# Line-following robot car kit

## Who it is for
- Learners from about 12 years, at school or at home, building their first circuit that moves.
- Sold by an education brand that has the kit made under contract. Its parts come from several makers and are packed together, so any part must fit any kit without selection.

## What it must do
- Follow a black line 16 mm wide on a white, flat indoor surface.
- Work without a computer, a phone or any programming by the learner.
- Let the learner see and trace how light on the floor becomes movement.
- Cover 1 m of line in 30 s or less on fresh cells.
- Never run faster than 0.15 m/s, so that a learner can watch it steer.

## Building and use
- The learner solders and assembles it on a table with ordinary hand tools.
- It needs no oil or grease.
- Cells can be changed without tools.

## Power
- Two AA cells (IEC R6), 13.5 to 14.5 mm in diameter and up to 50.5 mm long. They are not supplied.
- 3 V nominal, about 0.6 W while following a line.
- It carries nothing but its own cells, about 46 g.

## Limits
- Assembled size, wires included: 120 mm long, 100 mm wide, 60 mm high.
- Mass without cells: 100 g.

## Volume
- 100,000 kits a year.

## Open
- Layout, materials, processes and suppliers are for the design team to propose.

---

**What the brief means in numbers**

With an estimated 90 g of car and 46 g of cells, the weight is 0.136 × 9.81 = 1.33 N. The hardest regular move is a turn about one stopped wheel, with the front support dragging. I assume half the weight on that support and a friction of 0.4, which gives 0.27 N of drag.

**1. Steering by running one wheel at a time**

Two driven wheels and a front skid need no steering linkage. Two photoresistors look down on either side of the line, and the motor on the brighter side runs. The car turns towards the line and zigzags along it.

A preprogrammed controller would also do this, but it hides the decision that the learner should trace. An LM393 dual comparator sets one photoresistor against the other, so a change in room light that reaches both largely cancels. Two 10 kΩ trimmers balance the sides.

The photoresistors are 20 mm apart on centres. Each is 5.2 mm across, so their inner edges are 14.8 mm apart. On a centred 16 mm line, each overlaps the black by only 0.6 mm and soon sees a drift.

**2. Slowing a 3,600 rpm motor**

A 130-size 3 V motor is cheap to find and easy to understand, but it is fast. On a 26.6 mm tyre, 0.15 m/s is 108 rpm, so the reduction must be at least 34:1.

- Spur pairs of 10 and 42 teeth give 17.6:1 in two stages, which is too fast. Three stages give 74:1, which is too slow for the 30 s target. Other tooth counts would fit, but would still need extra shafts on each side.
- A single-start worm and a 42-tooth gear give 42:1 in one visible step.

The worm's lead angle is about 7°, so friction should also hold the stopped wheel as the pivot.

Free speed is 3,600 / 42 = 86 rpm, or 0.119 m/s. In a turn, the skid lies 74.6 mm from the pivot and the driven tyre 63.4 mm. The wheel torque needed is 0.27 × 74.6 / 63.4 × 13.3 = 4 mN m. At 40% efficiency the motor gives 0.59 × 42 × 0.4 = 10 mN m rated and 59 mN m stalled. The transistor's drop takes about a tenth off the stall figure.

**3. Standing the motors up**

The worm must cross the axle at a right angle, so the motor either lies lengthwise or stands. Laid down behind the axle, it would stretch the car to about 115 mm. With 8 mm of board behind it, as now, that becomes 123 mm, over the limit. Laid forwards, it would take the cell holder's place.

Upright, each motor needs only about 17 mm of length, tags included. The shaft points down through the board to the worm, and the top of the motor is 51.3 mm above the floor.

**4. Making the circuit board the chassis**

A moulded chassis with a separate board would add a large part and cover the works. A 105 × 72 × 1.6 mm FR4 board carries everything, and its drilled holes place the motors and axles in one operation. It narrows to 57.5 mm between the wheels, leaving 1.15 mm to each rim. Each gear rises through an 18 × 3 mm slot.

**5. Keeping worm and gear in mesh**

The gear is module 0.5 and 22 mm across, which leaves 2.3 mm to the floor. Nominal centres are 12.6 mm. Tooth load pushes the axle 0.1 mm out in its bearings, and motor play, drilling and run-out add ±0.17 mm, so the mesh runs at 12.53 to 12.87 mm. At the wide end, teeth and thread still overlap by 11 + 2.5 − 12.87 = 0.63 mm. Both are thinned by 0.06 mm for backlash.

At stall the tooth load is 59 / 10.5 = 5.6 N. The worm is PA6 and the gear acetal, a pair that can run dry.

**6. Hanging the axles under the board**

Each 2 mm stainless axle runs in two PA6 sleeves with 2.2 mm bores. One bracket holding both bearings would align itself, but it would have to bridge the gear and be almost 25 mm long. One small sleeve used four times is simpler to mould; the price is that the learner must hold the sleeves square while tightening.

A 2 mm PP spacer sets each sleeve's height. The same spacer serves as a thrust washer between gear and outer sleeve, which has 0.2 mm of float on each side. The sleeve screw stops 0.9 mm above the axle.

Wheel, gear and worm have 1.9 mm bores and are pushed onto knurls. The axle's knurl is 2.06 mm over its crests, so torque does not depend on a smooth fit or glue.

**7. A skid that slides in any direction**

A swivelling caster would have to swing round at each change of turn. An M5 × 20 screw with a domed cap nut slides in any direction. A plain nut clamps the screw to the board, and the cap nut locks where its thread runs out.

**8. Light, switching and wires**

- The floor LEDs end 3.7 mm above the floor and the photoresistors 5.0 mm.
- Each comparator output drives an SS8550D transistor through 100 Ω. A stalled side takes 0.57 A. With the 6 mA that the comparator sinks at least, this needs a gain of 95; the transistor is rated at 160 to 300, though at a lower current, so a stalled start is to be tested.
- A red LED across each motor shows which side is driven.
- Both 1 A poles of the latching switch carry the supply.
- A resettable fuse joins the holder's two left contacts, so it lies between the cells. Without it, a short across the supply pads could burn a learner. It holds 0.9 A and trips at 1.8 A. One motor's start takes 0.65 A, two at once 1.25 A, and a short an estimated 4 A. At about 0.1 Ω it costs 0.06 V at a stall. It is to be tested to pass the starts but trip on a short.
- A held wheel draws 0.57 A, too little to trip the fuse, and puts about 1.5 W into its motor, whose can could then burn a learner. A thermostat in series with each motor therefore stands against the back of the can and opens at 45 °C, give or take 5 °C. It is to be tested to open before the can is hot enough to burn, and to stay closed on a normal run.
- Four wires arch from the motor tags to pads behind the holder. The holder's leads loop round the right edge and enter their pads from below.

**Making**

- Board: etched, drilled and routed, with tracks underneath for hand soldering.
- Wheels, gears, worms, sleeves and spacers: injection moulded, since 200,000 to 600,000 of each are needed a year. Hubs and the wheel's hollow have draft.
- Axles: cut from drawn wire, pointed in a header, then knurled between flat dies.
- Tape: cut on a steel-rule die.
- Push block, not in the model yet: turned from aluminium bar and drilled.
- Bought: motors, cell holder, O-ring tyres, screws, nuts and electronics.

**Assembly and service**

1. Fit the skid while there is room for a spanner.
2. Solder the parts on top, then the photoresistors and floor LEDs below at their set heights.
3. Screw down the motors, bend each thermostat flat against its can and push on the worms with the plain end of the push block.
4. Push a spacer onto each sleeve. Build each axle from the wheel inwards, pushing with the drilled end of the block: outer sleeve, loose spacer, gear set with a 0.4 mm feeler, inner sleeve. Stretch on the tyre.
5. Bring each gear up into its slot 1.2 mm ahead of its place, move it back into mesh and drive the sleeve screws.
6. Solder the wires, tape down the holder and plug in the comparator.
7. Fit the cells and adjust the trimmers.

The comparator's socket spares it the iron's heat and lets it be replaced. The axles come off with two screws each.

**Check against the brief**

- **Follows a 16 mm line:** to be tested; it depends on sensor height and trimming.
- **No computer or programming:** met.
- **Working visible:** met; drive and circuit are open.
- **1 m in 30 s:** to be tested. One wheel at about 0.10 m/s moves the car's middle at 0.05 m/s, so about 20 s plus the zigzag.
- **At most 0.15 m/s:** met, 0.119 m/s free at 3 V and about 0.13 m/s on fresh cells at 3.2 V.
- **Table assembly with hand tools:** to be tested. Pushed-on parts need an estimated 100 N, and twice that or more at the tightest. On the end of a 2 mm axle that can pierce a palm, so the box is to hold an aluminium push block, 25 mm across and 25 mm long, at the cost of one more part to pack. Its 2.5 mm hole is 12 mm deep. It takes the axle's end, and swallows the 10.8 mm of axle that stand out beyond the gear set when that is in place.
- **No lubricant:** to be tested for wear.
- **Parts interchangeable:** to be tested. The mesh works from about 12.5 to 12.93 mm, so the close end has little to spare.
- **AA cells, changed without tools:** the bays fit R6 cells. The thickest may need an estimated 26 N to lift out; to be tested.
- **3 V, 0.6 W:** met by estimate. Motor 0.12 A, floor LEDs 0.04 A, transistor base 0.02 A and indicator 0.02 A make 0.2 A.
- **Size:** met, 105 mm long, about 87 mm wide over the lead loop and about 51 mm high.
- **Mass:** met by estimate, 90 g; to be weighed.
- **100,000 a year:** the processes suit it; tooling is not costed.

There are three further weak spots, and all stay open. While a short lasts, the tripped fuse keeps itself at an estimated 100 °C, and it hangs bare at the holder's left end, where it could burn a finger. Before release it needs a cover that keeps fingers off, which the model below still lacks. There are no flyback diodes; one must be added across each motor to keep its switch-off spike from the transistor. The worm's hold on a stopped wheel rests on friction. It is to be tested new and run in, and if it slips, the worm needs a smaller lead angle.

design.py (build123d, millimetres) builds the pieces and their assembly, and ends with product, the parts list, where each made piece names the folder of its shop programs. Its other words: bodies: what moves as one, the first standing still; joins: how the copies of a body hold; joints: a tree, each at 0 in the pose drawn; holds_by: the pair that keeps a setting, or hand, or load; stops: copies that meet at the end of a range; couples: gears, screws, belts and cables; rolls: how it runs on the floor; cables: drawn only; order: each copy with the way it comes from, and how far; show: about six seconds of the product at work; along: threaded on before the wire is fixed; carries: the load of its use; yearly: how many are made in a year; spec: the ratings, loads, sizes and flows of such a product; drives: what moves each axis. Part 1 of 2:

FILE: design.py
"""Line-following car kit. X runs forward from the axles, Y to the car's left, Z up from the floor."""
from math import acos, asin, cos, degrees, hypot, pi, radians, sin, sqrt, tan

from build123d import *


LEFT, RIGHT = 1, -1
SIDES = (LEFT, RIGHT)
UP = (Align.CENTER, Align.CENTER, Align.MIN)
DOWN = (Align.CENTER, Align.CENTER, Align.MAX)
DRAFT = 1.0

# Wheels and axles
TYRE_BORE, TYRE_CORD, TYRE_BITE = 21.8, 2.4, 0.3  # O-ring ISO 3601 18 x 2.65, as it sits: stretched by a fifth, and pressing into its groove
WHEEL_D, WHEEL_W, WHEEL_WEB, WHEEL_RIM_BORE = 24, 3.6, 1.3, 19.6
WHEEL_HUB_D, WHEEL_HUB_L, WHEEL_EDGE_R, WHEEL_DISH_D, WHEEL_DISH_DEPTH = 4.6, 4.7, 0.3, 18.5, 0.1
WHEEL_BOSS_R, WHEEL_BOSS_D, WHEEL_RIB, WHEEL_RIB_H = 5.2, 4, 0.9, 2.8
SHAFT_D, AXLE_L, AXLE_END = 2, 30, 33.5
PUSH_BORE = SHAFT_D - 0.1  # the usual bore of plastic gears for a 2 mm shaft; a fine straight knurl on the axle or the motor's shaft, 2.06 over its crests, takes the torque
LEAD_IN = 0.3
AXLE_Z = TYRE_BORE / 2 + TYRE_CORD
SLEEVE_D, SLEEVE_L, SLEEVE_RISE, SLEEVE_BRANCH_D = 4.8, 5, 6.3, 4.4
SLEEVE_BORE, SLEEVE_PILOT = 2.2, 1.7  # running fit on the axle; pilot for a 2.2 tapping screw
SLEEVE_Y = (6.3, 26.1)
SPACER_D, SPACER_T, SPACER_BORE = 5, 2, 2.4  # the bore clears the screw; on the axle it is a free thrust washer
SPIGOT_D, SPIGOT_L, SPIGOT_PRESS = 3.5, 1.2, 0.06  # each sleeve carries its spacer on a spigot
END_FLOAT = AXLE_END - WHEEL_HUB_L - SLEEVE_Y[1] - SLEEVE_L / 2  # on each side of the outer sleeve; the gear is pushed up to a 0.4 feeler
COLLAR_Y = SLEEVE_Y[1] - SLEEVE_L / 2 - END_FLOAT

# Worm drive, 42 : 1
MODULE, PRESSURE_ANGLE = 0.5, 20
THINNING = 0.06  # off the gear's teeth and off the worm's thread, for backlash and for straight teeth on a 7 degree lead
GEAR_TEETH, GEAR_T = 42, 1.5
PINION_TEETH, PINION_L, PINION_BORE = 10, 3, 2.1  # the pinion runs idle here, and its thin wall stands clear of the axle
WORM_D, WORM_ROOT_D, WORM_L, WORM_VENT = 5, 3, 10, 1.2  # one start, right hand
WORM_LEAD, WORM_PITCH_R = pi * MODULE, WORM_D / 2 - MODULE
WORM_Z = AXLE_Z + WORM_LEAD
# The mesh runs on centres of 12.5 to 12.93. The teeth push the axle 0.1 out in its sleeves; motor pilot, screws, drilling and run-out add +-0.17.
CENTRES, DRIVE_Y = MODULE * GEAR_TEETH / 2 + WORM_PITCH_R + 0.1, 18
GEAR_Y = DRIVE_Y + GEAR_T / 2
GEAR_HUB_D, GEAR_HUB_L = 5, COLLAR_Y - SPACER_T - GEAR_Y  # the hub grips the axle, and reaches the spacer
# The axle is knurled under the wheel and under the gear's hub and disc; it is plain in the sleeves
KNURLS = [(2 * LEAD_IN, WHEEL_HUB_L - LEAD_IN), (AXLE_END - GEAR_Y - GEAR_HUB_L, AXLE_END - GEAR_Y + GEAR_T)]

# Chassis board
BOARD_L, BOARD_W, BOARD_T = 105, 72, 1.6
BOARD_Z = AXLE_Z + SLEEVE_RISE + SPACER_T
BOARD_TOP = BOARD_Z + BOARD_T
NOSE_X, NOSE_R, TIP_R, NECK_R, WAIST = 76.5, 50, 3.5, 6, 57.5
TAIL_X = NOSE_X - BOARD_L
TAIL_W, TAIL_L, NOTCH_W, NOTCH_DEPTH, CORNER_R, EAR_R = 68.5, 11.5, 20, 3, 1, 2
SLOT_L, SLOT_W, SLOT_X = 18, 3, 0.8
MOTOR_HOLE = 6.3
MOTOR_SCREW_HOLE, SLEEVE_SCREW_HOLE, SKID_HOLE, TRAY_FIXING_HOLE, TOOLING_HOLE = 1.9, 2.3, 5.2, 3.5, 1.5
TOOLING_PLACES = [(63, 28.4), *[(-22, s * 32) for s in SIDES]]
SKID_X, SKID_LAND_D = 67.5, 8.8
GRID = 2.54
CLIPPED = BOARD_T + 1.2  # leads are clipped 1.2 beyond the board

# Motor, size 130
MOTOR_D, MOTOR_FLATS, CAN_H, CAN_WALL, MOTOR_H = 20.2, 15.2, 20.3, 0.5, 25.1
MOTOR_BOSS_D, MOTOR_BOSS_H, MOTOR_SCREW_PITCH = 6.15, 1.6, 12.4
MOTOR_PILOT, MOTOR_COLLAR_H = 1.35, 1.8  # plunged holes for 1.7 tapping screws
CAP_BOSS_D, CAP_BOSS_H, CAP_SPIGOT, CAP_WALL, CAP_SHOULDER_R, CAP_EDGE_R = 10, 2, 2, 1.2, 2.3, 0.9
SHAFT_OUT, SHAFT_TOP = 11.8, 28.1
BUSH_D, BUSH_L, BUSH_BORE = 5, 2, 2.04
MAGNET_BORE, MAGNET_Z, MAGNET_L = 13.6, 4, 13
STACK_D, STACK_Z, STACK_L, POLE_W, SHOE_X, COIL_BUILD = 12.8, 6.5, 8, 2.2, 5, 1.4
COMMUTATOR_D, COMMUTATOR_Z, COMMUTATOR_L = 3.2, 17, 6.3
WASHER_Z = (1.1, COMMUTATOR_Z + COMMUTATOR_L)
BRUSH_Z, BRUSH_H, BRUSH_T, BRUSH_HOLDER_W, BRUSH_HOLDER_X = 21.6, 1.6, 0.2, 9.6, 4.4
MOTOR_TAG = (8.6, 5.8)
MOTOR_RPM, MOTOR_RATED, MOTOR_STALL, WORM_EFFICIENCY = 3600, 0.00059, 0.0035, 0.4  # running free at 3 V; N m
CAN_TAB_W, CAN_NOTCH, CAN_VENT, CAN_VENT_Z, CAP_GROOVE, CAP_SLOT = 1.8, (3.6, 1.2), (4.2, 1.8), 13.5, (5.4, 3.2), (0.9, 5.4, 1.2)
CAN_DIMPLE_R, CAN_DIMPLE_DEPTH, CAN_DIMPLE_Z = 1.6, 0.6, 2.5
CAP_BLEND_R, CAP_WELL_D, CAP_NOTCH, CAP_MARK_D, CAP_MARKS = 0.5, 3.4, (2.4, 2.8), 1.6, (7.6, 10)

# Cell holder: two bays for IEC R6 (AA) cells, 13.5 to 14.5 x 50.5
CELL_D, BAY_PITCH = 14.5, 14.5
TRAY_X, TRAY_W, TRAY_L, TRAY_H, TRAY_FLOOR, TRAY_END_WALL, TRAY_CORNER_R = 23.5, 31.2, 58, 12.8, 1.2, 1.5, 3.5
TRAY_DRAFT = tan(radians(0.6))
TRAY_SIDE_H, TRAY_SIDE_WALL, TRAY_COVE_R, DIVIDER_H, DIVIDER_T = 6, 1.1, 2, 4, 1.1
CLIP_Y, CLIP_W, CLIP_TAPER, CLIP_R, CLIP_LIP_R = 14.6, 13.6, 0.7, 1.6, 2.5
# A clip's lip leaves 13.2 to the other cell with the thinnest cells, so every cell snaps past it; its end slopes outward as a lead-in.
CLIP_LIP, CLIP_END = (12.2, 12.5), (12.7, 13)
END_WINDOW, FLOOR_PANEL, FLOOR_MARK_DEPTH = (4.5, 3.5), (6, 19, 0.5), 0.15
TRAY_FIXING_PITCH, TRAY_FIXING_D, EJECTOR_Y, EJECTOR_D = 13.2, 2.4, 13.5, 5
CELL_Z = TRAY_FLOOR + CELL_D / 2
CONTACT_Y = TRAY_L / 2 - TRAY_END_WALL + (CELL_Z - TRAY_FLOOR) * TRAY_DRAFT
LEAD_HOLE_X, LEAD_HOLE_Z, LEAD_HOLE_D = 4, 3.5, 2.2
TAPE_T, TAPE_INSET = 0.8, 0.3
TRAY_Z = BOARD_TOP + TAPE_T

# Contacts
RIVET_D, RIVET_BORE, RIVET_GRIP, RIVET_HEAD_D, RIVET_HEAD_H = 3, 2.2, 1.3, 6, 0.8
RIVET_ROLL_D, RIVET_ROLL_H, RIVET_HOLE, RIVET_SEAT_D = 4.2, 0.4, 3.1, 4.8
WIRE_D, EYE_R, COIL_R, COIL_PITCH, COIL_END_PITCH, COIL_END_R = 0.5, 1.85, 3.6, 3.6, 1.1, 2.4
# A spring is a start angle on its eye, then bends (degrees, radius, pitch).
# It winds in to a flat ring, which bears well inside the cell's minus face, 7 across; the cut end is turned to the middle.
COILS = [(900, COIL_R, COIL_PITCH), (180, COIL_R, COIL_END_PITCH), (180, (COIL_R + COIL_END_R) / 2, COIL_END_PITCH),
         (270, COIL_END_R, 0), (120, COIL_END_R / 2, 0)]
MINUS_SPRING = (0, [(180, EYE_R, 0), (180, (EYE_R + COIL_R) / 2, 0), *COILS])
# Bay (1 front, -1 rear) and end of each contact, with what lies under its rivet's head.
PLUS, MINUS, LINK_PLUS, LINK_MINUS = (1, RIGHT, 0), (-1, RIGHT, WIRE_D), (-1, LEFT, 0), (1, LEFT, WIRE_D)
# A resettable fuse joins the left contacts. It hangs 0.4 outside the end wall, and its leads are soldered into the rivets' bores.
FUSE_W, FUSE_L, FUSE_T, FUSE_SHOULDER = 7.4, 12.2, 3, 2.4
FUSE_RUN, FUSE_Z, FUSE_LEAD_Z = (BAY_PITCH - FUSE_W + FUSE_SHOULDER) / 2, TRAY_L / 2 - CONTACT_Y + 0.4, 0.55

# Skid and screws
SKID_D, SKID_L, SKID_HEAD_D, SKID_HEAD_H = 5, 20, 8.4, 3
NUT_FLATS, NUT_H, CAP_NUT_H, CAP_NUT_HEX, CAP_NUT_DOME, CAP_NUT_DEPTH = 8, 4.7, 10, 4, 7.5, 7.5
CAP_NUT_THREAD = CAP_NUT_H - (BOARD_TOP - SKID_L)  # the nut is locked by tightening it where its thread runs out
SLEEVE_SCREW, MOTOR_SCREW = (2.2, 8, 4.2, 1.83), (1.7, 4, 3.2, 1.41)  # thread, length, head, head height

# Leaded parts; heights count from the face of the board that they stand on
LEAD_D, PIN_D, CHIP_LEG = 0.5, 0.7, (0.5, 0.26)
LED_D, LED_FLANGE_D, LED_H, LED_POCKET = 5, 5.8, 8.6, 4.5
RED_LED_LIFT, FLOOR_LED_LIFT, PHOTOCELL_LIFT = 3.3, 9.3, 14.8
PHOTOCELL_D, PHOTOCELL_FLATS, PHOTOCELL_T = 5.2, 4.3, 1.8
RESISTOR_D, RESISTOR_L, RESISTOR_AXIS = 2.4, 5.8, 1.4
CAPACITOR_D, CAPACITOR_H, CAPACITOR_LIFT, CAPACITOR_SKIN = 5.2, 11, 1.2, 0.15
TO92_D, TO92_FLAT, TO92_H, TO92_LIFT = 4.6, 1.2, 4.6, 3.4
TRIMMER_W, TRIMMER_L, TRIMMER_LIFT, TRIMMER_T, ROTOR_D, ROTOR_T = 6.4, 7.2, 3.4, 2.6, 6.2, 2
SOCKET_W, SOCKET_H, CHIP_L, CHIP_W, CHIP_T, CHIP_LIFT = 10.2, 4.6, 9.4, 6.4, 3.3, 5.6
SWITCH_W, SWITCH_BASE_H, SWITCH_H, SWITCH_TOP, SWITCH_TRAVEL = 8.4, 4.2, 8.6, 14, 2
PLUNGER = (3.4, 4.2)
THERMOSTAT_W, THERMOSTAT_T, THERMOSTAT_H, THERMOSTAT_LIFT = 10, 4.5, 9, 3.4  # TO-220 case
THERMOSTAT_TAB_T, THERMOSTAT_TAB_H, THERMOSTAT_PIN_Y = 1.3, 15, 2.5  # the leads stand 2.5 behind the tab's face, which lies on the motor
CABLE_D = 1.3

# Drill and pin places of each package, in the order of the pins' numbers
PACKAGES = {
    "resistor": (0.8, [(-1.5 * GRID, 0), (1.5 * GRID, 0)]),
    "led": (0.8, [(GRID / 2, 0), (-GRID / 2, 0)]),
    "capacitor": (0.8, [(-GRID / 2, 0), (GRID / 2, 0)]),
    "photocell": (0.8, [(-1.7, 0), (1.7, 0)]),
    "to92": (0.8, [(0, 1.5), (-1.5, -0.4), (1.5, -0.4)]),  # base, emitter, collector
    "trimmer": (1.0, [(-3, GRID), (2, 0), (-3, -GRID)]),
    "dip8": (0.8, [(s * (1.5 - k) * GRID, s * 1.5 * GRID) for s in SIDES for k in range(4)]),
    "switch": (1.0, [(s * GRID, k * GRID) for s in SIDES for k in (1, 0, -1)]),
    "wires": (1.0, [(-GRID / 2, 0), (GRID / 2, 0)]),
    "thermostat": (1.0, [(-GRID, 0), (GRID, 0)]),
}


def on_top(x, y, turn=0):
    return Location((x, y, BOARD_TOP), (0, 0, turn))


def below(x, y, turn=0):
    return Location((x, y, BOARD_Z), (0, 0, turn)) * Rot(180, 0, 0)


def pair(right, left, package, face, x, y, turn=0):
    """One part on each side of the centre line; turn is the left one's."""
    return {right: (package, face(x, -y, -turn)), left: (package, face(x, y, turn))}


SENSOR_Y, LOAD_RESISTOR_Y = 10, 22.1
PARTS = {
    **pair("R5", "R6", "resistor", on_top, 64.7, LOAD_RESISTOR_Y, 90),
    **pair("R7", "R8", "resistor", on_top, 60, 8.5, 90),
    **pair("R9", "R10", "resistor", on_top, 46.5, 18.1, 90),
    **pair("R11", "R12", "resistor", on_top, 60.4, LOAD_RESISTOR_Y, 90),
    **pair("R13", "R14", "photocell", below, 64.6, SENSOR_Y, 90),
    **pair("RV1", "RV2", "trimmer", on_top, 54.8, 9),
    **pair("C1", "C2", "capacitor", on_top, 70.2, 16),
    **pair("D1", "D2", "led", on_top, 60, 32.5, 90),
    **pair("D4", "D5", "led", below, 70.6, SENSOR_Y),
    "Q1": ("to92", on_top(52, -21.7, 180)),
    "Q2": ("to92", on_top(52, 21.7)),
    "U1": ("dip8", on_top(45.5, 0)),
    "SW1": ("switch", on_top(-14, 0)),
    "S1": ("thermostat", on_top(-CENTRES - MOTOR_FLATS / 2 - THERMOSTAT_PIN_Y, -DRIVE_Y, 90)),
    "S2": ("thermostat", on_top(-CENTRES - MOTOR_FLATS / 2 - THERMOSTAT_PIN_Y, DRIVE_Y, 90)),
    "J1": ("wires", below(42.4, -23.2, 90)),
    "M1": ("wires", on_top(6.2, -10.2, 90)),
    "M2": ("wires", on_top(6.2, 10.2, 90)),
}


def place(ref):
    return PARTS[ref][1]


def pins(package):
    return PACKAGES[package][1]


def pads(ref):
    """Where a part's pins pass the board."""
    package, where = PARTS[ref]
    return [tuple((where * Pos(*pin)).position)[:2] for pin in pins(package)]


def polar(radius, angle):
    return Vector(radius * cos(radians(angle)), radius * sin(radians(angle)))


def turned(points):
    """Revolves an outline of (radius, z) about Z."""
    with BuildSketch(Plane.XZ, mode=Mode.PRIVATE) as half:
        Polygon(*points, align=None)
    return Solid.revolve(half.sketch.face(), 360, Axis.Z)


def push_bore(mouth, *rest):
    """The bore of a piece that is pushed on a shaft: a lead-in at z = mouth, then the (radius, z) of the rest."""
    r, way = PUSH_BORE / 2, 1 if rest[-1][1] > mouth else -1
    return turned([(0, mouth), (r + LEAD_IN / 2, mouth), (r, mouth + way * LEAD_IN), *rest, (0, rest[-1][1])])


# ---------------------------------------------------------------- chassis


def board_outline():
    centre = Vector(NOSE_X - NOSE_R, 0)
    tip_y, side = BOARD_W / 2 - TIP_R, WAIST / 2
    tip = Vector(centre.X + sqrt((NOSE_R - TIP_R) ** 2 - tip_y**2), tip_y)
    neck = Vector(tip.X - sqrt((TIP_R + NECK_R) ** 2 - (side + NECK_R - tip_y) ** 2), side + NECK_R)
    nose_end = centre + (tip - centre).normalized() * NOSE_R
    tip_end = tip + (neck - tip).normalized() * TIP_R
    ear_x = TAIL_X + TAIL_L
    with BuildSketch() as outline:
        with BuildLine():
            ThreePointArc((nose_end.X, -nose_end.Y), (NOSE_X, 0), nose_end)
            with BuildLine(mode=Mode.PRIVATE) as flank:
                ThreePointArc(nose_end, tip + Vector(0, TIP_R), tip_end)
                RadiusArc(tip_end, (neck.X, side), NECK_R)
                FilletPolyline((neck.X, side), (ear_x, side), (ear_x, side + EAR_R + 1), radius=EAR_R)
                FilletPolyline((ear_x, side + EAR_R + 1), (ear_x, TAIL_W / 2), (TAIL_X, TAIL_W / 2), (TAIL_X, NOTCH_W / 2 + NOTCH_DEPTH),
                               (TAIL_X + NOTCH_DEPTH, NOTCH_W / 2), (TAIL_X + NOTCH_DEPTH, 0), radius=CORNER_R)
            add(flank.edges())
            mirror(flank.edges(), Plane.XZ)
        make_face()
        with Locations(*[(SLOT_X, s * DRIVE_Y) for s in SIDES]):
            SlotOverall(SLOT_L, SLOT_W, mode=Mode.SUBTRACT)
    return outline.sketch


SLEEVE_PLACES = [(0, s * y) for s in SIDES for y in SLEEVE_Y]
MOTOR_SCREW_PLACES = [(-CENTRES, s * DRIVE_Y + k * MOTOR_SCREW_PITCH / 2) for s in SIDES for k in (-1, 1)]
FIXING_HOLES = [
    (SKID_HOLE, [(SKID_X, 0)]),
    (SLEEVE_SCREW_HOLE, SLEEVE_PLACES),
    (MOTOR_SCREW_HOLE, MOTOR_SCREW_PLACES),
    (TRAY_FIXING_HOLE, [(TRAY_X + k * TRAY_FIXING_PITCH / 2, 0) for k in (-1, 1)]),
    (TOOLING_HOLE, TOOLING_PLACES),
    (MOTOR_HOLE, [(-CENTRES, s * DRIVE_Y) for s in SIDES]),
]


def make_board():
    outline = board_outline()
    with BuildPart() as board:
        extrude(outline, BOARD_T, dir=(0, 0, 1))
        with BuildSketch():
            for d, places in FIXING_HOLES:
                with Locations(*places):
                    Circle(d / 2)
            for package, (drill, _) in PACKAGES.items():
                with Locations(*[pad for ref in PARTS if PARTS[ref][0] == package for pad in pads(ref)]):
                    Circle(drill / 2)
        extrude(amount=BOARD_T, mode=Mode.SUBTRACT)
    return board.part


# ---------------------------------------------------------------- drive


def spur_outline(teeth):
    """Involute teeth, the first on +X; each flank is one arc through three points of the involute."""
    pitch_r = MODULE * teeth / 2
    base_r, tip_r, root_r = pitch_r * cos(radians(PRESSURE_ANGLE)), pitch_r + MODULE, pitch_r - 1.25 * MODULE

    def involute(r):
        angle = acos(min(base_r / r, 1))
        return tan(angle) - angle

    def flank(r, middle, way):
        return polar(r, middle + way * degrees((pi * MODULE / 2 - THINNING) / (2 * pitch_r) + involute(pitch_r) - involute(r)))

    step = 360 / teeth
    with BuildSketch() as outline:
        with BuildLine():
            for middle in (k * step for k in range(teeth)):
                for way in (-1, 1):
                    ThreePointArc(*[flank(r, middle, way) for r in (root_r, pitch_r, tip_r)])
                Line(flank(tip_r, middle, -1), flank(tip_r, middle, 1))
                Line(flank(root_r, middle, 1), flank(root_r, middle + step, -1))
        make_face()
        fillet([v for v in outline.vertices() if hypot(v.X, v.Y) < pitch_r], 0.3 * MODULE)
    return outline.sketch


def make_gear():
    """The disc stands on z = 0, with the pinion above it and the hub below."""
    wheel, pinion = spur_outline(GEAR_TEETH), spur_outline(PINION_TEETH)
    bore = push_bore(-GEAR_HUB_L, (PUSH_BORE / 2, GEAR_T), (PINION_BORE / 2, GEAR_T + LEAD_IN), (PINION_BORE / 2, GEAR_T + PINION_L))
    with BuildPart() as gear:
        extrude(wheel, GEAR_T, dir=(0, 0, 1))
        extrude(pinion, GEAR_T + PINION_L, dir=(0, 0, 1))
        with BuildSketch():
            Circle(GEAR_HUB_D / 2)
        extrude(amount=-GEAR_HUB_L, taper=DRAFT)
        fillet([e for e in gear.edges().filter_by_position(Axis.Z, -0.01, 0.01) if e.is_closed], 0.4)
        add(bore, mode=Mode.SUBTRACT)
    return gear.part


def worm_groove():
    """One turn of the groove, starting on +X at z = 0."""
    slope = tan(radians(PRESSURE_ANGLE))
    inner, outer = [(r, WORM_LEAD / 4 + THINNING / 2 + (r - WORM_PITCH_R) * slope) for r in (WORM_ROOT_D / 2, WORM_D / 2 + 0.1)]
    with BuildPart() as groove:
        with BuildLine() as path:
            Helix(WORM_LEAD, WORM_LEAD, WORM_PITCH_R)
        with BuildSketch(Plane.XZ):
            Polygon((inner[0], -inner[1]), (outer[0], -outer[1]), outer, inner, align=None)
        sweep(path=path.line, is_frenet=True)
    return groove.part


def worm_seat(r):
    """Radius and z on the cone that the pointed end of the motor's shaft stops against."""
    return r, BOARD_TOP - SHAFT_OUT - WORM_Z + r - (SHAFT_D / 2 - LEAD_IN)


def worm_bore():
    return push_bore(WORM_L / 2, worm_seat(PUSH_BORE / 2), worm_seat(WORM_VENT / 2), (WORM_VENT / 2, -WORM_L / 2))


def make_worm():
    r, end, edge = WORM_D / 2, WORM_L / 2, 0.6
    blank = turned([(0, -end), (r - edge, -end), (r, edge - end), (r, end - edge), (r - edge, end), (0, end)])
    groove, bore = worm_groove(), worm_bore()
    with BuildPart() as worm:
        add(blank, rotation=(0, 0, 45))
        for turn in range(-4, 4):
            with Locations((0, 0, turn * WORM_LEAD)):
                add(groove, mode=Mode.SUBTRACT)
        add(bore, mode=Mode.SUBTRACT)
    return worm.part


def make_axle():
    with BuildPart() as axle:
        Cylinder(SHAFT_D / 2, AXLE_L, align=UP)
        chamfer(axle.edges().filter_by(GeomType.CIRCLE), LEAD_IN)
    return axle.part


def make_wheel():
    """The smooth outer face lies on z = 0; hub, bosses and ribs look toward the car."""
    bore = push_bore(WHEEL_HUB_L, (PUSH_BORE / 2, LEAD_IN), ((PUSH_BORE + LEAD_IN) / 2, 0))
    with BuildPart() as wheel:
        Cylinder(WHEEL_D / 2, WHEEL_W, align=UP)
        fillet(wheel.edges().sort_by(Axis.Z)[0], WHEEL_EDGE_R)
        Cylinder(WHEEL_DISH_D / 2, WHEEL_DISH_DEPTH, align=UP, mode=Mode.SUBTRACT)
        with Locations((0, 0, WHEEL_W / 2)):
            Torus((TYRE_BORE + TYRE_BITE + TYRE_CORD) / 2, TYRE_CORD / 2, mode=Mode.SUBTRACT)
        with BuildSketch(Plane.XY.offset(WHEEL_W)):
            Circle(WHEEL_RIM_BORE / 2)
        extrude(amount=WHEEL_WEB - WHEEL_W, taper=DRAFT, mode=Mode.SUBTRACT)
        web = Plane.XY.offset(WHEEL_WEB)
        with BuildSketch(web):
            Circle(WHEEL_HUB_D / 2)
        extrude(amount=WHEEL_HUB_L - WHEEL_WEB, taper=DRAFT)
        with BuildSketch(web):
            with PolarLocations(WHEEL_BOSS_R, 2):
                Circle(WHEEL_BOSS_D / 2)
        extrude(amount=WHEEL_W - WHEEL_WEB, taper=DRAFT)
        fillet(wheel.edges().filter_by(GeomType.CIRCLE).filter_by_position(Axis.Z, WHEEL_WEB - 0.01, WHEEL_WEB + 0.01), 0.4)
        for turn in (0, 90):
            with BuildSketch(web):
                Rectangle(WHEEL_RIM_BORE + 1, WHEEL_RIB, rotation=turn)
            extrude(amount=WHEEL_RIB_H - WHEEL_WEB, taper=DRAFT)
        with BuildSketch(Plane.XY.offset(WHEEL_W)):
            with PolarLocations(WHEEL_BOSS_R, 2):
                Circle(SHAFT_D / 2)
        extrude(amount=WHEEL_WEB - WHEEL_W, taper=DRAFT, mode=Mode.SUBTRACT)
        add(bore, mode=Mode.SUBTRACT)
    return wheel.part


def make_tyre():
    with BuildPart() as tyre:
        Torus((TYRE_BORE + TYRE_CORD) / 2, TYRE_CORD / 2)
    return tyre.part


def sleeve_bore():
    """Along Z, with a lead-in at both ends."""
    r, end = SLEEVE_BORE / 2, SLEEVE_L / 2
    return turned([(0, -end), (r + LEAD_IN, -end), (r, LEAD_IN - end), (r, end - LEAD_IN), (r + LEAD_IN, end), (0, end)])


def make_sleeve():
    """Three-way sleeve: the axle runs along Y, the screw enters the branch from above."""
    bore = sleeve_bore()
    with BuildPart() as sleeve:
        Cylinder(SLEEVE_D / 2, SLEEVE_L, rotation=(90, 0, 0))
        with BuildSketch(Plane.XY.offset(SLEEVE_RISE)):
            Circle(SLEEVE_BRANCH_D / 2)
        extrude(amount=-SLEEVE_RISE, taper=-DRAFT)
        with Locations((0, 0, SLEEVE_RISE)):
            Cylinder(SPIGOT_D / 2, SPIGOT_L, align=UP)
        chamfer(sleeve.edges().sort_by(Axis.Z)[-1], LEAD_IN / 2)
        add(bore, rotation=(90, 0, 0), mode=Mode.SUBTRACT)
        Cylinder(SLEEVE_PILOT / 2, SLEEVE_RISE + SPIGOT_L, align=UP, mode=Mode.SUBTRACT)
        chamfer(sleeve.edges().group_by(Axis.Z)[-1].sort_by(SortBy.LENGTH)[0], LEAD_IN)
    return sleeve.part


def make_spacer():
    """The flat face lies on z = 0; the other is recessed for a spigot."""
    with BuildPart() as spacer:
        with BuildSketch():
            Circle(SPACER_D / 2)
        extrude(amount=SPACER_T, taper=DRAFT)
        fillet(spacer.edges().sort_by(Axis.Z)[-1], 0.2)
        with Locations((0, 0, SPACER_T)):
            CounterBoreHole(SPACER_BORE / 2, (SPIGOT_D - SPIGOT_PRESS) / 2, SPIGOT_L)
        chamfer(spacer.edges().group_by(Axis.Z)[-1].sort_by(SortBy.LENGTH)[0], LEAD_IN / 2)
    return spacer.part


TAPE_SIZE = (TRAY_W - 2 * TAPE_INSET, TRAY_L - 2 * TAPE_INSET, 1)  # width, length, corner radius


def make_tape():
    with BuildPart() as tape:
        with BuildSketch():
            RectangleRounded(*TAPE_SIZE)
        extrude(amount=TAPE_T)
    return tape.part


# ---------------------------------------------------------------- bought: cell holder


def tray_trough():
    """Floor and side walls; each wall rises to two clips that curl over the cell and thin toward their lips."""
    half, inner, end = TRAY_W / 2, TRAY_W / 2 - TRAY_SIDE_WALL, TRAY_L / 2 - TRAY_END_WALL / 2
    with BuildPart() as trough:
        with BuildSketch(Plane.XZ):
            with BuildLine():
                wall = FilletPolyline((0, TRAY_FLOOR), (inner, TRAY_FLOOR), (inner, CELL_Z), radius=TRAY_COVE_R)
                TangentArc(wall @ 1, CLIP_LIP, tangent=wall % 1)
                outside = Polyline((0, TRAY_FLOOR), (0, 0), (half, 0), (half - TRAY_SIDE_H * TRAY_DRAFT, TRAY_SIDE_H + 1))
                TangentArc(outside @ 1, CLIP_END, tangent=outside % 1)
                Line(CLIP_END, CLIP_LIP)
            make_face()
            mirror(about=Plane.YZ)
        extrude(amount=end, both=True)
        with BuildSketch(Plane.YZ) as side:
            Rectangle(TRAY_L, TRAY_SIDE_H, align=(Align.CENTER, Align.MIN))
            root, top = CLIP_W / 2, CLIP_W / 2 - CLIP_TAPER
            with Locations((-CLIP_Y, 0), (CLIP_Y, 0)):
                Polygon((-root, TRAY_SIDE_H), (root, TRAY_SIDE_H), (top, CLIP_END[1] + 0.1), (-top, CLIP_END[1] + 0.1), align=None)
            fillet([v for v in side.vertices() if abs(v.X) < end], CLIP_R)
        extrude(amount=TRAY_W, both=True, mode=Mode.INTERSECT)
        # the lips' corners are rounded
        with BuildSketch(Plane.XY.offset(CELL_Z + 1)):
            Rectangle(TRAY_W, TRAY_L)
            with GridLocations(2 * CLIP_LIP[0] + CLIP_W - 0.1, 2 * CLIP_Y, 2, 2):
                RectangleRounded(CLIP_W, CLIP_W, CLIP_LIP_R, mode=Mode.SUBTRACT)
        extrude(amount=TRAY_H, mode=Mode.SUBTRACT)
    return trough.part


def tray_end_walls():
    end, half = TRAY_L / 2, TRAY_W / 2 + 0.15
    with BuildPart() as walls:
        with BuildSketch(Plane.XZ) as face:
            Polygon((-half, 0), (half, 0), (half - TRAY_H * TRAY_DRAFT, TRAY_H), (TRAY_H * TRAY_DRAFT - half, TRAY_H), align=None)
            fillet(face.vertices().group_by(Axis.Y)[-1], TRAY_CORNER_R)
        extrude(amount=end, both=True)
        low, high = [CONTACT_Y + (z - CELL_Z) * TRAY_DRAFT for z in (0, TRAY_H)]
        with BuildSketch(Plane.YZ):
            Polygon((-low, 0), (low, 0), (high, TRAY_H), (-high, TRAY_H), align=None)
        extrude(amount=TRAY_W, both=True, mode=Mode.SUBTRACT)
    return walls.part


def tray_end_holes(end):
    """Rivet holes with their seats, and lead holes, in one end wall."""
    with BuildPart() as holes:
        for bay, stack in [(c[0], c[2]) for c in (PLUS, MINUS, LINK_PLUS, LINK_MINUS) if c[1] == end]:
            wall = TRAY_L / 2 - CONTACT_Y
            with Locations(Plane((bay * BAY_PITCH / 2, end * TRAY_L / 2, CELL_Z), z_dir=(0, -end, 0))):
                Cylinder(RIVET_HOLE / 2, TRAY_END_WALL, align=UP)
                Cylinder(RIVET_SEAT_D / 2, wall + stack - RIVET_GRIP, align=UP)
            with Locations(Plane((bay * LEAD_HOLE_X, end * TRAY_L / 2, LEAD_HOLE_Z), z_dir=(0, -end, 0))):
                Cone(LEAD_HOLE_D / 2 + 0.4, LEAD_HOLE_D / 2, TRAY_END_WALL + 0.3, align=UP)
    return holes.part


def make_tray():
    trough, walls, holes = tray_trough(), tray_end_walls(), [tray_end_holes(s) for s in SIDES]
    floor = Plane.XY.offset(TRAY_FLOOR)
    with BuildPart() as tray:
        add(trough)
        add(walls)
        with BuildSketch(floor):
            Rectangle(DIVIDER_T, TRAY_L - TRAY_END_WALL)
        extrude(amount=DIVIDER_H - TRAY_FLOOR, taper=DRAFT)
        add(holes, mode=Mode.SUBTRACT)
        with BuildSketch(floor):
            with GridLocations(BAY_PITCH, TRAY_L - 2 * TRAY_END_WALL - END_WINDOW[1], 2, 2):
                Rectangle(*END_WINDOW)
        extrude(amount=-TRAY_FLOOR, taper=DRAFT, mode=Mode.SUBTRACT)
        with BuildSketch(floor):
            with GridLocations(BAY_PITCH, 2 * EJECTOR_Y, 2, 2):
                Circle(EJECTOR_D / 2)
            with GridLocations(BAY_PITCH, 0, 2, 1):
                RectangleRounded(*FLOOR_PANEL)
        extrude(amount=-FLOOR_MARK_DEPTH, mode=Mode.SUBTRACT)
        with Locations(floor), GridLocations(TRAY_FIXING_PITCH, 0, 2, 1):
            CounterSinkHole(TRAY_FIXING_D / 2, TRAY_FIXING_D / 2 + 0.5, counter_sink_angle=90)
    return tray.part


def make_rivet():
    """Semi-tubular contact rivet with a dimpled head; its tail is rolled over."""
    r, tail = RIVET_HEAD_D / 2, -RIVET_GRIP - RIVET_ROLL_H
    with BuildPart() as rivet:
        with BuildSketch(Plane.XZ) as half:
            Polygon((0, RIVET_HEAD_H - 0.25), (0.8, RIVET_HEAD_H - 0.25), (1.2, RIVET_HEAD_H), (r - 1, RIVET_HEAD_H), (r, 0.4), (r, 0),
                    (RIVET_D / 2, 0), (RIVET_D / 2, -RIVET_GRIP), (RIVET_ROLL_D / 2, -RIVET_GRIP), (RIVET_ROLL_D / 2, tail),
                    (RIVET_BORE / 2, tail), (RIVET_BORE / 2, -0.8), (0, -0.4), align=None)
            fillet(half.vertices().group_by(Axis.Y)[0], 0.3)
        revolve(axis=Axis.Z)
    return rivet.part


def wound(angle, moves):
    """The wire starts at that angle on its eye round the origin, and curls to the left."""
    at = polar(EYE_R, angle) + Vector(0, 0, WIRE_D / 2)
    with BuildPart() as wire:
        for turn, radius, pitch in moves:
            with BuildSketch(Plane(at, x_dir=(0, 0, 1), z_dir=polar(1, angle + 90))):
                Circle(WIRE_D / 2)
            centre, rise = at - polar(radius, angle), pitch * turn / 360
            if pitch:
                sweep(path=Location(centre, (0, 0, angle)) * Edge.make_helix(pitch, rise, radius), is_frenet=True)
            else:
                revolve(axis=Axis(centre, (0, 0, 1)), revolution_arc=turn)
            angle += turn
            at = centre + polar(radius, angle) + Vector(0, 0, rise)
    return wire.part


def make_minus_spring():
    return wound(*MINUS_SPRING)


def make_fuse():
    """The origin lies midway between the contacts; the leads enter the two slanted shoulders."""
    with BuildPart() as fuse:
        with BuildSketch() as outline:
            with Locations((0, FUSE_RUN - FUSE_SHOULDER / 2)):
                Rectangle(FUSE_W, FUSE_L, align=(Align.CENTER, Align.MIN))
            chamfer(outline.vertices().group_by(Axis.Y)[0], FUSE_SHOULDER)
        extrude(amount=FUSE_T)
        fillet(fuse.edges().group_by(Axis.Z)[-1], 0.5)
    return fuse.part


def make_fuse_lead():
    """It rises from a contact rivet's bore and bends toward -X, to the fuse's shoulder."""
    level = FUSE_Z + FUSE_T / 2
    with BuildPart() as wire:
        with BuildLine(Plane.XZ) as path:
            FilletPolyline((0, FUSE_LEAD_Z), (0, level), (-FUSE_RUN * sqrt(2), level), radius=0.7)
        with BuildSketch(Plane.XY.offset(FUSE_LEAD_Z)):
            Circle(LEAD_D / 2)
        sweep(path=path.line)
    return wire.part


# ---------------------------------------------------------------- bought: motor


def motor_outline(inset=0.0):
    with BuildSketch() as outline:
        Circle(MOTOR_D / 2 - inset)
        Rectangle(MOTOR_FLATS - 2 * inset, MOTOR_D + 1, mode=Mode.INTERSECT)
        fillet(outline.vertices(), max(1.2 - inset, 0.3))
    return outline.sketch


def make_motor_can():
    outside, inside = motor_outline(), motor_outline(CAN_WALL)
    with BuildPart() as can:
        extrude(outside, CAN_H)
        fillet(can.edges().group_by(Axis.Z)[0], 2 * CAN_WALL)
        extrude(Pos(0, 0, CAN_WALL) * inside, CAN_H, mode=Mode.SUBTRACT)
        fillet(can.faces().filter_by(Plane.XY).sort_by(Axis.Z)[1].edges(), CAN_WALL)
        # a dimple in each round side stops the magnet
        with Locations((0, 0, CAN_DIMPLE_Z)), GridLocations(0, MOTOR_D + 2 * (CAN_DIMPLE_R - CAN_DIMPLE_DEPTH), 1, 2):
            Sphere(CAN_DIMPLE_R + CAN_WALL)
            Sphere(CAN_DIMPLE_R, mode=Mode.SUBTRACT)
        Cylinder(MOTOR_D / 2, CAN_H, align=UP, mode=Mode.INTERSECT)
        Cylinder(MOTOR_BOSS_D / 2, MOTOR_BOSS_H, align=DOWN)
        fillet(can.edges().sort_by(Axis.Z)[0], CAN_WALL)
        with Locations((0, 0, CAN_WALL - MOTOR_BOSS_H)):
            Cylinder(BUSH_D / 2, BUSH_L, align=UP, mode=Mode.SUBTRACT)
        Cylinder(1.5, MOTOR_BOSS_H, align=DOWN, mode=Mode.SUBTRACT)
        with GridLocations(0, MOTOR_SCREW_PITCH, 1, 2):
            Cylinder(MOTOR_PILOT / 2 + CAN_WALL, MOTOR_COLLAR_H, align=UP)
            Cylinder(MOTOR_PILOT / 2, MOTOR_COLLAR_H, align=UP, mode=Mode.SUBTRACT)
        # two tabs, each between two notches, are bent in over the cap
        with BuildSketch(Plane.XZ):
            with Locations((0, CAN_H)), GridLocations(CAN_TAB_W + CAN_NOTCH[1], 0, 2, 1):
                SlotOverall(*CAN_NOTCH, rotation=90)
        extrude(amount=MOTOR_D, both=True, mode=Mode.SUBTRACT)
        with Locations((0, 0, CAN_H)), GridLocations(0, MOTOR_D - 1.8, 1, 2):
            Box(CAN_TAB_W, 1.6, CAN_WALL, align=DOWN)
        # vent and key notch in the rear flat
        with BuildSketch(Plane.YZ):
            with Locations((0, CAN_VENT_Z)):
                SlotOverall(*CAN_VENT, rotation=90)
            with Locations((0, CAN_H)):
                Rectangle(3, 2.4)
        extrude(amount=-MOTOR_D, mode=Mode.SUBTRACT)
    return can.part


def make_motor_cap():
    spigot, inside = motor_outline(CAN_WALL), motor_outline(CAN_WALL + CAP_WALL)
    top = MOTOR_H + CAP_BOSS_H
    with BuildPart() as cap:
        with Locations((0, 0, CAN_H)):
            Cylinder(MOTOR_D / 2, MOTOR_H - CAN_H, align=UP)
        fillet(cap.edges().sort_by(Axis.Z)[-1], CAP_SHOULDER_R)
        with BuildSketch(Plane.XZ):
            RectangleRounded(MOTOR_FLATS, MOTOR_H, CAP_EDGE_R, align=(Align.CENTER, Align.MIN))
        extrude(amount=MOTOR_D, both=True, mode=Mode.INTERSECT)
        extrude(Pos(0, 0, CAN_H) * spigot, -CAP_SPIGOT)
        with BuildSketch(Plane.XY.offset(MOTOR_H)):
            Circle(CAP_BOSS_D / 2)
            with Locations((1, 0)):
                Rectangle(CAP_BOSS_D + 0.2, CAP_BOSS_D + 1, mode=Mode.INTERSECT)
        extrude(amount=CAP_BOSS_H)
        fillet(cap.edges().group_by(Axis.Z)[-1], 0.4)
        fillet(cap.faces().filter_by(Plane.XY).sort_by(Axis.Z)[-2].inner_wires()[0].edges(), CAP_BLEND_R)
        # ejector marks, and an oil well round the shaft
        with Locations((0, 0, MOTOR_H)), GridLocations(*CAP_MARKS, 2, 2):
            Cylinder(CAP_MARK_D / 2, 0.2, mode=Mode.SUBTRACT)
        with Locations((0, 0, top)):
            Cone(BUSH_BORE / 2 - 0.1, CAP_WELL_D / 2, 0.5, align=DOWN, mode=Mode.SUBTRACT)
        extrude(Pos(0, 0, MOTOR_H - CAP_WALL) * inside, -MOTOR_H, mode=Mode.SUBTRACT)
        Cylinder(BUSH_BORE / 2, top, align=UP, mode=Mode.SUBTRACT)
        with Locations((2.7, 0, top)):
            Box(*CAP_SLOT, align=DOWN, mode=Mode.SUBTRACT)
        # grooves for the can's tabs, lined inside
        with BuildSketch(Plane.XY.offset(CAN_H - CAP_SPIGOT)):
            with GridLocations(0, MOTOR_D - 5, 1, 2):
                Rectangle(5, 2.4)
        extrude(amount=MOTOR_H - CAN_H + CAP_SPIGOT - CAP_WALL)
        with BuildSketch(Plane.XY.offset(CAN_H - CAN_WALL)):
            with GridLocations(0, MOTOR_D, 1, 2):
                SlotOverall(*CAP_GROOVE, rotation=90)
        extrude(amount=MOTOR_H, mode=Mode.SUBTRACT)
        # window for the brush holder, and a notch over each tag
        with Locations((MOTOR_FLATS / 2, 0, BRUSH_Z)):
            Box(2 * (MOTOR_FLATS / 2 - BRUSH_HOLDER_X) + 1, BRUSH_HOLDER_W + 3.4, 2 * (BRUSH_Z - CAN_H), mode=Mode.SUBTRACT)
            with GridLocations(0, 2 * MOTOR_TAG[1], 1, 2):
                Box(*CAP_NOTCH, MOTOR_H, align=UP, mode=Mode.SUBTRACT)
    return cap.part


def make_motor_brush_holder():
    with BuildPart() as holder:
        with Locations((BRUSH_HOLDER_X, 0, BRUSH_Z)):
            Box(MOTOR_FLATS / 2 - BRUSH_HOLDER_X, BRUSH_HOLDER_W, 2 * (BRUSH_Z - CAN_H), align=(Align.MIN, Align.CENTER, Align.CENTER))
    return holder.part


def make_motor_brush():
    """A leaf from the commutator round the holder to its tag, with the tag's bead of solder."""
    x, y, leaf, t = BRUSH_HOLDER_X, BRUSH_HOLDER_W / 2, COMMUTATOR_D / 2, BRUSH_T
    with BuildPart() as brush:
        with BuildSketch():
            Polygon((-1.5, leaf), (x, leaf), (x, y), (MOTOR_FLATS / 2, y), MOTOR_TAG, (MOTOR_TAG[0] - t, MOTOR_TAG[1] + t),
                    (MOTOR_FLATS / 2 - t / 2, y + t), (x - t, y + t), (x - t, leaf + t), (-1.5, leaf + t), align=None)
        extrude(amount=BRUSH_H / 2, both=True)
        with Locations(MOTOR_TAG):
            Sphere(1)
    return brush.part


def make_motor_magnet():
    inside = motor_outline(CAN_WALL)
    with BuildPart() as magnet:
        with BuildSketch():
            add(inside)
            Circle(MAGNET_BORE / 2, mode=Mode.SUBTRACT)
            Polygon((0, 0), polar(MOTOR_D, 35), polar(MOTOR_D, 90), polar(MOTOR_D, 145), align=None, mode=Mode.INTERSECT)
        extrude(amount=MAGNET_L)
    return magnet.part


def ring(outside, bore, length):
    with BuildPart() as part:
        Cylinder(outside / 2, length, align=UP)
        Hole(bore / 2)
    return part.part


def make_motor_bush():
    return ring(BUSH_D, BUSH_BORE, BUSH_L)


def make_motor_washer():
    return ring(3.6, SHAFT_D, 0.4)


def make_motor_shaft():
    with BuildPart() as shaft:
        with Locations((0, 0, -SHAFT_OUT)):
            Cylinder(SHAFT_D / 2, SHAFT_OUT + SHAFT_TOP, align=UP)
        chamfer(shaft.edges().filter_by(GeomType.CIRCLE), LEAD_IN)
    return shaft.part


def make_motor_stack():
    with BuildPart() as stack:
        with BuildSketch():
            Circle(POLE_W)
            with PolarLocations(0, 3):
                Rectangle(STACK_D, POLE_W, align=(Align.MIN, Align.CENTER))
            with PolarLocations(SHOE_X, 3):
                Rectangle(STACK_D, STACK_D - 4, align=(Align.MIN, Align.CENTER))
            Circle(STACK_D / 2, mode=Mode.INTERSECT)
            Circle(SHAFT_D / 2, mode=Mode.SUBTRACT)
        extrude(amount=STACK_L)
    return stack.part


def make_motor_coil():
    with BuildPart() as coil:
        with BuildSketch(Plane.YZ.offset(SHOE_X)):
            RectangleRounded(POLE_W + 2 * COIL_BUILD, STACK_L + 2 * COIL_BUILD, COIL_BUILD + 0.5)
            Rectangle(POLE_W, STACK_L, mode=Mode.SUBTRACT)
        extrude(amount=POLE_W + 0.1 - SHOE_X)
    return coil.part


def make_motor_commutator():
    with BuildPart() as commutator:
        Cylinder(COMMUTATOR_D / 2, COMMUTATOR_L, align=UP)
        with PolarLocations(COMMUTATOR_D / 2, 3):
            Box(0.6, 0.25, COMMUTATOR_L, align=UP, mode=Mode.SUBTRACT)
        Cylinder(3, 1, align=UP)
        Hole(SHAFT_D / 2)
    return commutator.part


# ---------------------------------------------------------------- bought: screws and nuts


def pan_screw(d, length, head_d, head_h, point):
    """Cross-recessed; point is the length of the tip's taper."""
    with BuildPart() as screw:
        with BuildSketch(Plane.XZ):
            with BuildLine():
                tip = d / 2 - min(point, 0.4 * d)
                Polyline((0.3 * head_d, head_h), (0, head_h), (0, -length), (tip, -length), (d / 2, point - length), (d / 2, 0),
                         (head_d / 2, 0), (head_d / 2, 0.45 * head_h))
                RadiusArc((head_d / 2, 0.45 * head_h), (0.3 * head_d, head_h), -0.3 * head_d)
            make_face()
        revolve(axis=Axis.Z)
        for plane in (Plane.XZ, Plane.YZ):
            with BuildSketch(plane):
                Polygon((-0.27 * head_d, head_h), (-0.06 * head_d, 0.3 * head_h), (0.06 * head_d, 0.3 * head_h), (0.27 * head_d, head_h), align=None)
            extrude(amount=0.06 * head_d, both=True, mode=Mode.SUBTRACT)
    return screw.part


def make_skid_screw():
    return pan_screw(SKID_D, SKID_L, SKID_HEAD_D, SKID_HEAD_H, 0.6)


def make_sleeve_screw():
    return pan_screw(*SLEEVE_SCREW, 0.8 * SLEEVE_SCREW[0])


def make_motor_screw():
    return pan_screw(*MOTOR_SCREW, 0.8 * MOTOR_SCREW[0])


def hexagon(height):
    r = NUT_FLATS / 2
    corners = turned([(0, 0), (r, 0), (r + 1, 0.8), (r + 1, height - 0.8), (r, height), (0, height)])
    with BuildPart() as blank:
        with BuildSketch():
            RegularPolygon(r, 6, major_radius=False)
        extrude(amount=height)
        add(corners, mode=Mode.INTERSECT)
    return blank.part


def make_nut():
    blank = hexagon(NUT_H)
    with BuildPart() as nut:
        add(blank)
        Hole(SKID_D / 2)
    return nut.part


def make_cap_nut():
    blank, r = hexagon(CAP_NUT_HEX), CAP_NUT_DOME / 2
    with BuildPart() as nut:
        with BuildSketch(Plane.XZ):
            with BuildLine():
                Polyline((0, CAP_NUT_H), (0, CAP_NUT_HEX), (r, CAP_NUT_HEX), (r, CAP_NUT_H - r))
                RadiusArc((r, CAP_NUT_H - r), (0, CAP_NUT_H), -r)
            make_face()
        revolve(axis=Axis.Z)
        add(blank)
        Cylinder(SKID_D / 2, CAP_NUT_DEPTH, align=UP, mode=Mode.SUBTRACT)
    return nut.part


# ---------------------------------------------------------------- bought: leaded parts


def make_lead(top, d=LEAD_D):
    with BuildPart() as wire:
        with Locations((0, 0, -CLIPPED)):
            Cylinder(d / 2, top + CLIPPED, align=UP)
    return wire.part


def make_led():
    with BuildPart() as led:
        with BuildSketch(Plane.XZ):
            with BuildLine():
                r = LED_D / 2
                Polyline((0, LED_H), (0, 0), (LED_FLANGE_D / 2, 0), (LED_FLANGE_D / 2, 1), (r, 1), (r, LED_H - r))
                RadiusArc((r, LED_H - r), (0, LED_H), -r)
            make_face()
        revolve(axis=Axis.Z)
        with Locations(*pins("led")):
            Cylinder(LEAD_D / 2, LED_POCKET, align=UP, mode=Mode.SUBTRACT)
    return led.part

def make_photocell():
    with BuildPart() as cell:
        with BuildSketch():
            Circle(PHOTOCELL_D / 2)
            Rectangle(PHOTOCELL_D + 1, PHOTOCELL_FLATS, mode=Mode.INTERSECT)
        extrude(amount=PHOTOCELL_T)
        fillet(cell.edges().group_by(Axis.Z)[-1], 0.5)
    return cell.part


def make_resistor():
    r, end = RESISTOR_D / 2, RESISTOR_L / 2
    with BuildPart() as body:
        with BuildSketch() as half:
            Polygon((-end, 0), (end, 0), (end, r), (end - 1.5, r), (end - 2, r - 0.2), (2 - end, r - 0.2), (1.5 - end, r), (-end, r), align=None)
            fillet([v for v in half.vertices() if v.Y > 0], 0.7)
        revolve(axis=Axis.X)
    return body.part


def make_resistor_lead():
    """It rises from its pad and bends toward -X, into the body."""
    reach = pins("resistor")[1][0] - RESISTOR_L / 2
    with BuildPart() as wire:
        with BuildLine(Plane.XZ) as path:
            FilletPolyline((0, -CLIPPED), (0, RESISTOR_AXIS), (-reach, RESISTOR_AXIS), radius=0.7)
        with BuildSketch(Plane.XY.offset(-CLIPPED)):
            Circle(LEAD_D / 2)
        sweep(path=path.line)
    return wire.part


def capacitor_body(inset):
    r = CAPACITOR_D / 2 - inset
    with BuildPart() as body:
        with BuildSketch(Plane.XZ) as half:
            Polygon((0, inset), (r, inset), (r, CAPACITOR_H - inset), (0, CAPACITOR_H - inset), align=None)
            fillet(half.vertices().group_by(Axis.X)[-1], 0.6 - inset)
            with Locations((CAPACITOR_D / 2 + 0.4, 2)):
                Circle(0.75 + inset, mode=Mode.SUBTRACT)
        revolve(axis=Axis.Z)
    return body.part


def make_capacitor_can():
    """A cross is scored in its top as a vent."""
    body = capacitor_body(CAPACITOR_SKIN)
    with BuildPart() as can:
        add(body)
        with BuildSketch(Plane.XY.offset(CAPACITOR_H - CAPACITOR_SKIN)):
            for turn in (45, -45):
                Rectangle(CAPACITOR_D - 1.8, 0.3, rotation=turn)
        extrude(amount=-CAPACITOR_SKIN, mode=Mode.SUBTRACT)
    return can.part


def make_capacitor_sleeve():
    outside, can = capacitor_body(0), capacitor_body(CAPACITOR_SKIN)
    with BuildPart() as sleeve:
        add(outside)
        add(can, mode=Mode.SUBTRACT)
        Cylinder(CAPACITOR_D / 2 - 0.8, CAPACITOR_H, align=UP, mode=Mode.SUBTRACT)
    return sleeve.part


def make_transistor():
    with BuildPart() as body:
        with BuildSketch():
            Circle(TO92_D / 2)
            with Locations((0, -TO92_FLAT)):
                Rectangle(TO92_D, TO92_D, align=(Align.CENTER, Align.MAX), mode=Mode.SUBTRACT)
        extrude(amount=TO92_H)
        chamfer(body.edges().group_by(Axis.Z)[-1], 0.15)
    return body.part


def make_trimmer():
    with BuildPart() as body:
        with BuildSketch() as outline:
            with Locations((TRIMMER_W / 2, 0)):
                Rectangle(TRIMMER_L, TRIMMER_W, align=(Align.MAX, Align.CENTER))
            chamfer(outline.vertices().group_by(Axis.X)[-1], 1.4)
        extrude(amount=TRIMMER_T)
        Hole(1.05)
    return body.part


def make_trimmer_rotor():
    with BuildPart() as rotor:
        Cylinder(ROTOR_D / 2, ROTOR_T, align=UP)
        fillet(rotor.edges().sort_by(Axis.Z)[-1], 0.3)
        Cylinder(1, TRIMMER_T, align=DOWN)
        with Locations((0, 0, -TRIMMER_T)):
            Cylinder(1.4, 0.4, align=DOWN)
        with BuildSketch(Plane.XY.offset(ROTOR_T)):
            Rectangle(4.2, 0.9)
            Rectangle(0.9, 3.2)
            with Locations((0, -ROTOR_D / 2)):
                Rectangle(2.4, 1.4)
        extrude(amount=-1.2, mode=Mode.SUBTRACT)
        with Locations((0, 0, ROTOR_T)):
            Cone(0.7, 1.4, 1, align=DOWN, mode=Mode.SUBTRACT)
    return rotor.part


def make_trimmer_leg():
    wire = make_lead(0, PIN_D)
    with BuildPart() as leg:
        add(wire)
        Box(1.8, PIN_D, TRIMMER_LIFT, align=UP)
    return leg.part


def make_socket():
    with BuildPart() as socket:
        Box(SOCKET_W, SOCKET_W, SOCKET_H + 0.8, align=UP)
        with Locations((0, 0, SOCKET_H)):
            Box(SOCKET_W, SOCKET_W - 1.4, 1, align=UP, mode=Mode.SUBTRACT)
            Box(SOCKET_W - 3, 4, SOCKET_H, align=DOWN, mode=Mode.SUBTRACT)
            with Locations((SOCKET_W / 2, 0)):
                Cylinder(1, 1.5, align=DOWN, mode=Mode.SUBTRACT)
            with Locations(*pins("dip8")):
                Box(CHIP_LEG[0], CHIP_LEG[1] - 0.04, 2.8, align=DOWN, mode=Mode.SUBTRACT)
    return socket.part


def make_chip():
    with BuildPart() as chip:
        with BuildSketch():
            Rectangle(CHIP_L, CHIP_W)
        extrude(amount=CHIP_T / 2, taper=7, both=True)
        with Locations((CHIP_L / 2 - 0.2, 0, CHIP_T / 2)):
            Cylinder(0.9, 0.6, align=DOWN, mode=Mode.SUBTRACT)
        with Locations((CHIP_L / 2 - 1.8, CHIP_W / 2 - 1.4, CHIP_T / 2)):
            Cylinder(0.6, 0.2, align=DOWN, mode=Mode.SUBTRACT)
    return chip.part


def make_chip_leg():
    """It leaves the body toward +Y and turns down into the socket."""
    drop, t = CHIP_LIFT + CHIP_T / 2 - SOCKET_H, CHIP_LEG[1]
    with BuildPart() as leg:
        Box(*CHIP_LEG, drop + 2.5, align=DOWN)
        Box(1.4, t, drop - 0.7, align=DOWN)
        with Locations((0, t / 2, 0)):
            Box(1.4, pins("dip8")[0][1] + t / 2 - CHIP_W / 2, t, align=(Align.CENTER, Align.MAX, Align.CENTER))
    return leg.part


def make_switch_base():
    with BuildPart() as base:
        Box(SWITCH_W, SWITCH_W, SWITCH_BASE_H, align=UP)
        with Locations((0, 0, SWITCH_BASE_H)), GridLocations(0, SWITCH_W - 0.5, 1, 2):
            Box(3.4, 0.5, 3, align=DOWN, mode=Mode.SUBTRACT)
    return base.part


def make_switch_cover():
    height = SWITCH_H - SWITCH_BASE_H
    with BuildPart() as cover:
        Box(SWITCH_W, SWITCH_W, height, align=UP)
        chamfer(cover.edges().group_by(Axis.Z)[-1], 0.2)
        Box(SWITCH_W - 2, SWITCH_W - 2, SWITCH_TRAVEL + 1, align=UP, mode=Mode.SUBTRACT)
        Box(PLUNGER[0] + 0.2, PLUNGER[1] + 0.2, height, align=UP, mode=Mode.SUBTRACT)
        with GridLocations(0, SWITCH_W - 0.5, 1, 2):
            Box(3.4, 0.5, 3, align=DOWN)
    return cover.part


def make_switch_plunger():
    height = SWITCH_TOP - SWITCH_BASE_H - SWITCH_TRAVEL
    with BuildPart() as plunger:
        Box(SWITCH_W - 2.2, SWITCH_W - 2.2, 1, align=UP)
        Box(*PLUNGER, height - 2.6, align=UP)
        Box(3, 2, height, align=UP)
        chamfer(plunger.edges().group_by(Axis.Z)[-1], 0.3)
    return plunger.part


def make_thermostat():
    with BuildPart() as case:
        with Locations((0, THERMOSTAT_TAB_T - THERMOSTAT_PIN_Y, 0)):
            Box(THERMOSTAT_W, THERMOSTAT_T - THERMOSTAT_TAB_T, THERMOSTAT_H, align=(Align.CENTER, Align.MIN, Align.MIN))
    return case.part


def make_thermostat_tab():
    with BuildPart() as tab:
        with Locations((0, -THERMOSTAT_PIN_Y, 0)):
            Box(THERMOSTAT_W, THERMOSTAT_TAB_T, THERMOSTAT_TAB_H, align=(Align.CENTER, Align.MIN, Align.MIN))
        with Locations((0, -THERMOSTAT_PIN_Y, THERMOSTAT_TAB_H - 2.8)):
            Cylinder(1.8, 4 * THERMOSTAT_TAB_T, rotation=(90, 0, 0), mode=Mode.SUBTRACT)
    return tab.part


# ---------------------------------------------------------------- where things stand


def motor_at(side, z=0.0, turn=0):
    return on_top(-CENTRES, side * DRIVE_Y, turn) * Pos(0, 0, z)


def on_axle(side, y):
    """On the axle at y from the centre line, with Z pointing inward."""
    return Location((0, side * y, AXLE_Z), (90 * side, 0, 0))


def contact_at(contact, lift=0.0):
    """On the inner face of an end wall, with Z pointing into the bay and X forward."""
    bay, end, _ = contact
    return Location((TRAY_X + bay * BAY_PITCH / 2, end * (CONTACT_Y - lift), TRAY_Z + CELL_Z), (90 * end, 0, 0))


def fuse_at(x, turn=0):
    """At x forward of the left plus contact, with Z pointing out of the holder and Y down."""
    return contact_at(LINK_PLUS) * Rot(180, 0, 0) * Location((x, 0, 0), (0, 0, turn))


def lifted(refs, z=0.0):
    return [place(ref) * Pos(0, 0, z) for ref in refs]


def at_pins(refs, z=0.0, turns=(0,) * 8):
    """A place at each pin of these parts, turned pin by pin."""
    return [place(ref) * Location((x, y, z), (0, 0, turn)) for ref in refs for (x, y), turn in zip(pins(PARTS[ref][0]), turns)]


RESISTORS = {"51R": ("R5", "R6", "R11", "R12"), "1k": ("R7", "R8"), "100R": ("R9", "R10")}
RED_LEDS, FLOOR_LEDS, PHOTOCELLS = ("D1", "D2"), ("D4", "D5"), ("R13", "R14")
CAPACITORS, TRANSISTORS, TRIMMERS = ("C1", "C2"), ("Q1", "Q2"), ("RV1", "RV2")
THERMOSTATS = ("S1", "S2")

if __name__ == "__main__":
    gear, worm, axle, wheel, tyre, sleeve, spacer = make_gear(), make_worm(), make_axle(), make_wheel(), make_tyre(), make_sleeve(), make_spacer()
    rivet, sleeve_screw, motor_screw = make_rivet(), make_sleeve_screw(), make_motor_screw()
    can, cap, brush_holder, brush = make_motor_can(), make_motor_cap(), make_motor_brush_holder(), make_motor_brush()
    magnet, bush, washer, shaft = make_motor_magnet(), make_motor_bush(), make_motor_washer(), make_motor_shaft()
    stack, coil, commutator = make_motor_stack(), make_motor_coil(), make_motor_commutator()
    led, photocell, resistor, resistor_lead = make_led(), make_photocell(), make_resistor(), make_resistor_lead()
    capacitor_can, capacitor_sleeve, transistor = make_capacitor_can(), make_capacitor_sleeve(), make_transistor()
    trimmer, trimmer_rotor, trimmer_leg, chip_leg = make_trimmer(), make_trimmer_rotor(), make_trimmer_leg(), make_chip_leg()
    assembly = Compound(children=[
        Location((0, 0, BOARD_Z)) * make_board(),  # Board-1
        *[on_axle(s, AXLE_END) * axle for s in SIDES],  # Axle
        *[on_axle(s, AXLE_END) * wheel for s in SIDES],  # Wheel
        *[on_axle(s, AXLE_END - WHEEL_W / 2) * tyre for s in SIDES],  # Tyre
        *[on_axle(s, GEAR_Y) * gear for s in SIDES],  # Gear
        *[Location((-CENTRES, s * DRIVE_Y, WORM_Z)) * worm for s in SIDES],  # Worm
        *[Location((x, y, AXLE_Z)) * sleeve for x, y in SLEEVE_PLACES],  # Sleeve
        *[below(x, y) * spacer for x, y in SLEEVE_PLACES],  # Spacer
        *[on_axle(s, COLLAR_Y) * spacer for s in SIDES],  # Spacer
        *[on_top(x, y, 20) * sleeve_screw for x, y in SLEEVE_PLACES],  # Sleeve screw
        *[below(x, y) * motor_screw for x, y in MOTOR_SCREW_PLACES],  # Motor screw
        on_top(SKID_X, 0) * make_skid_screw(),  # Skid screw-1
        below(SKID_X, 0) * make_nut(),  # Nut-1
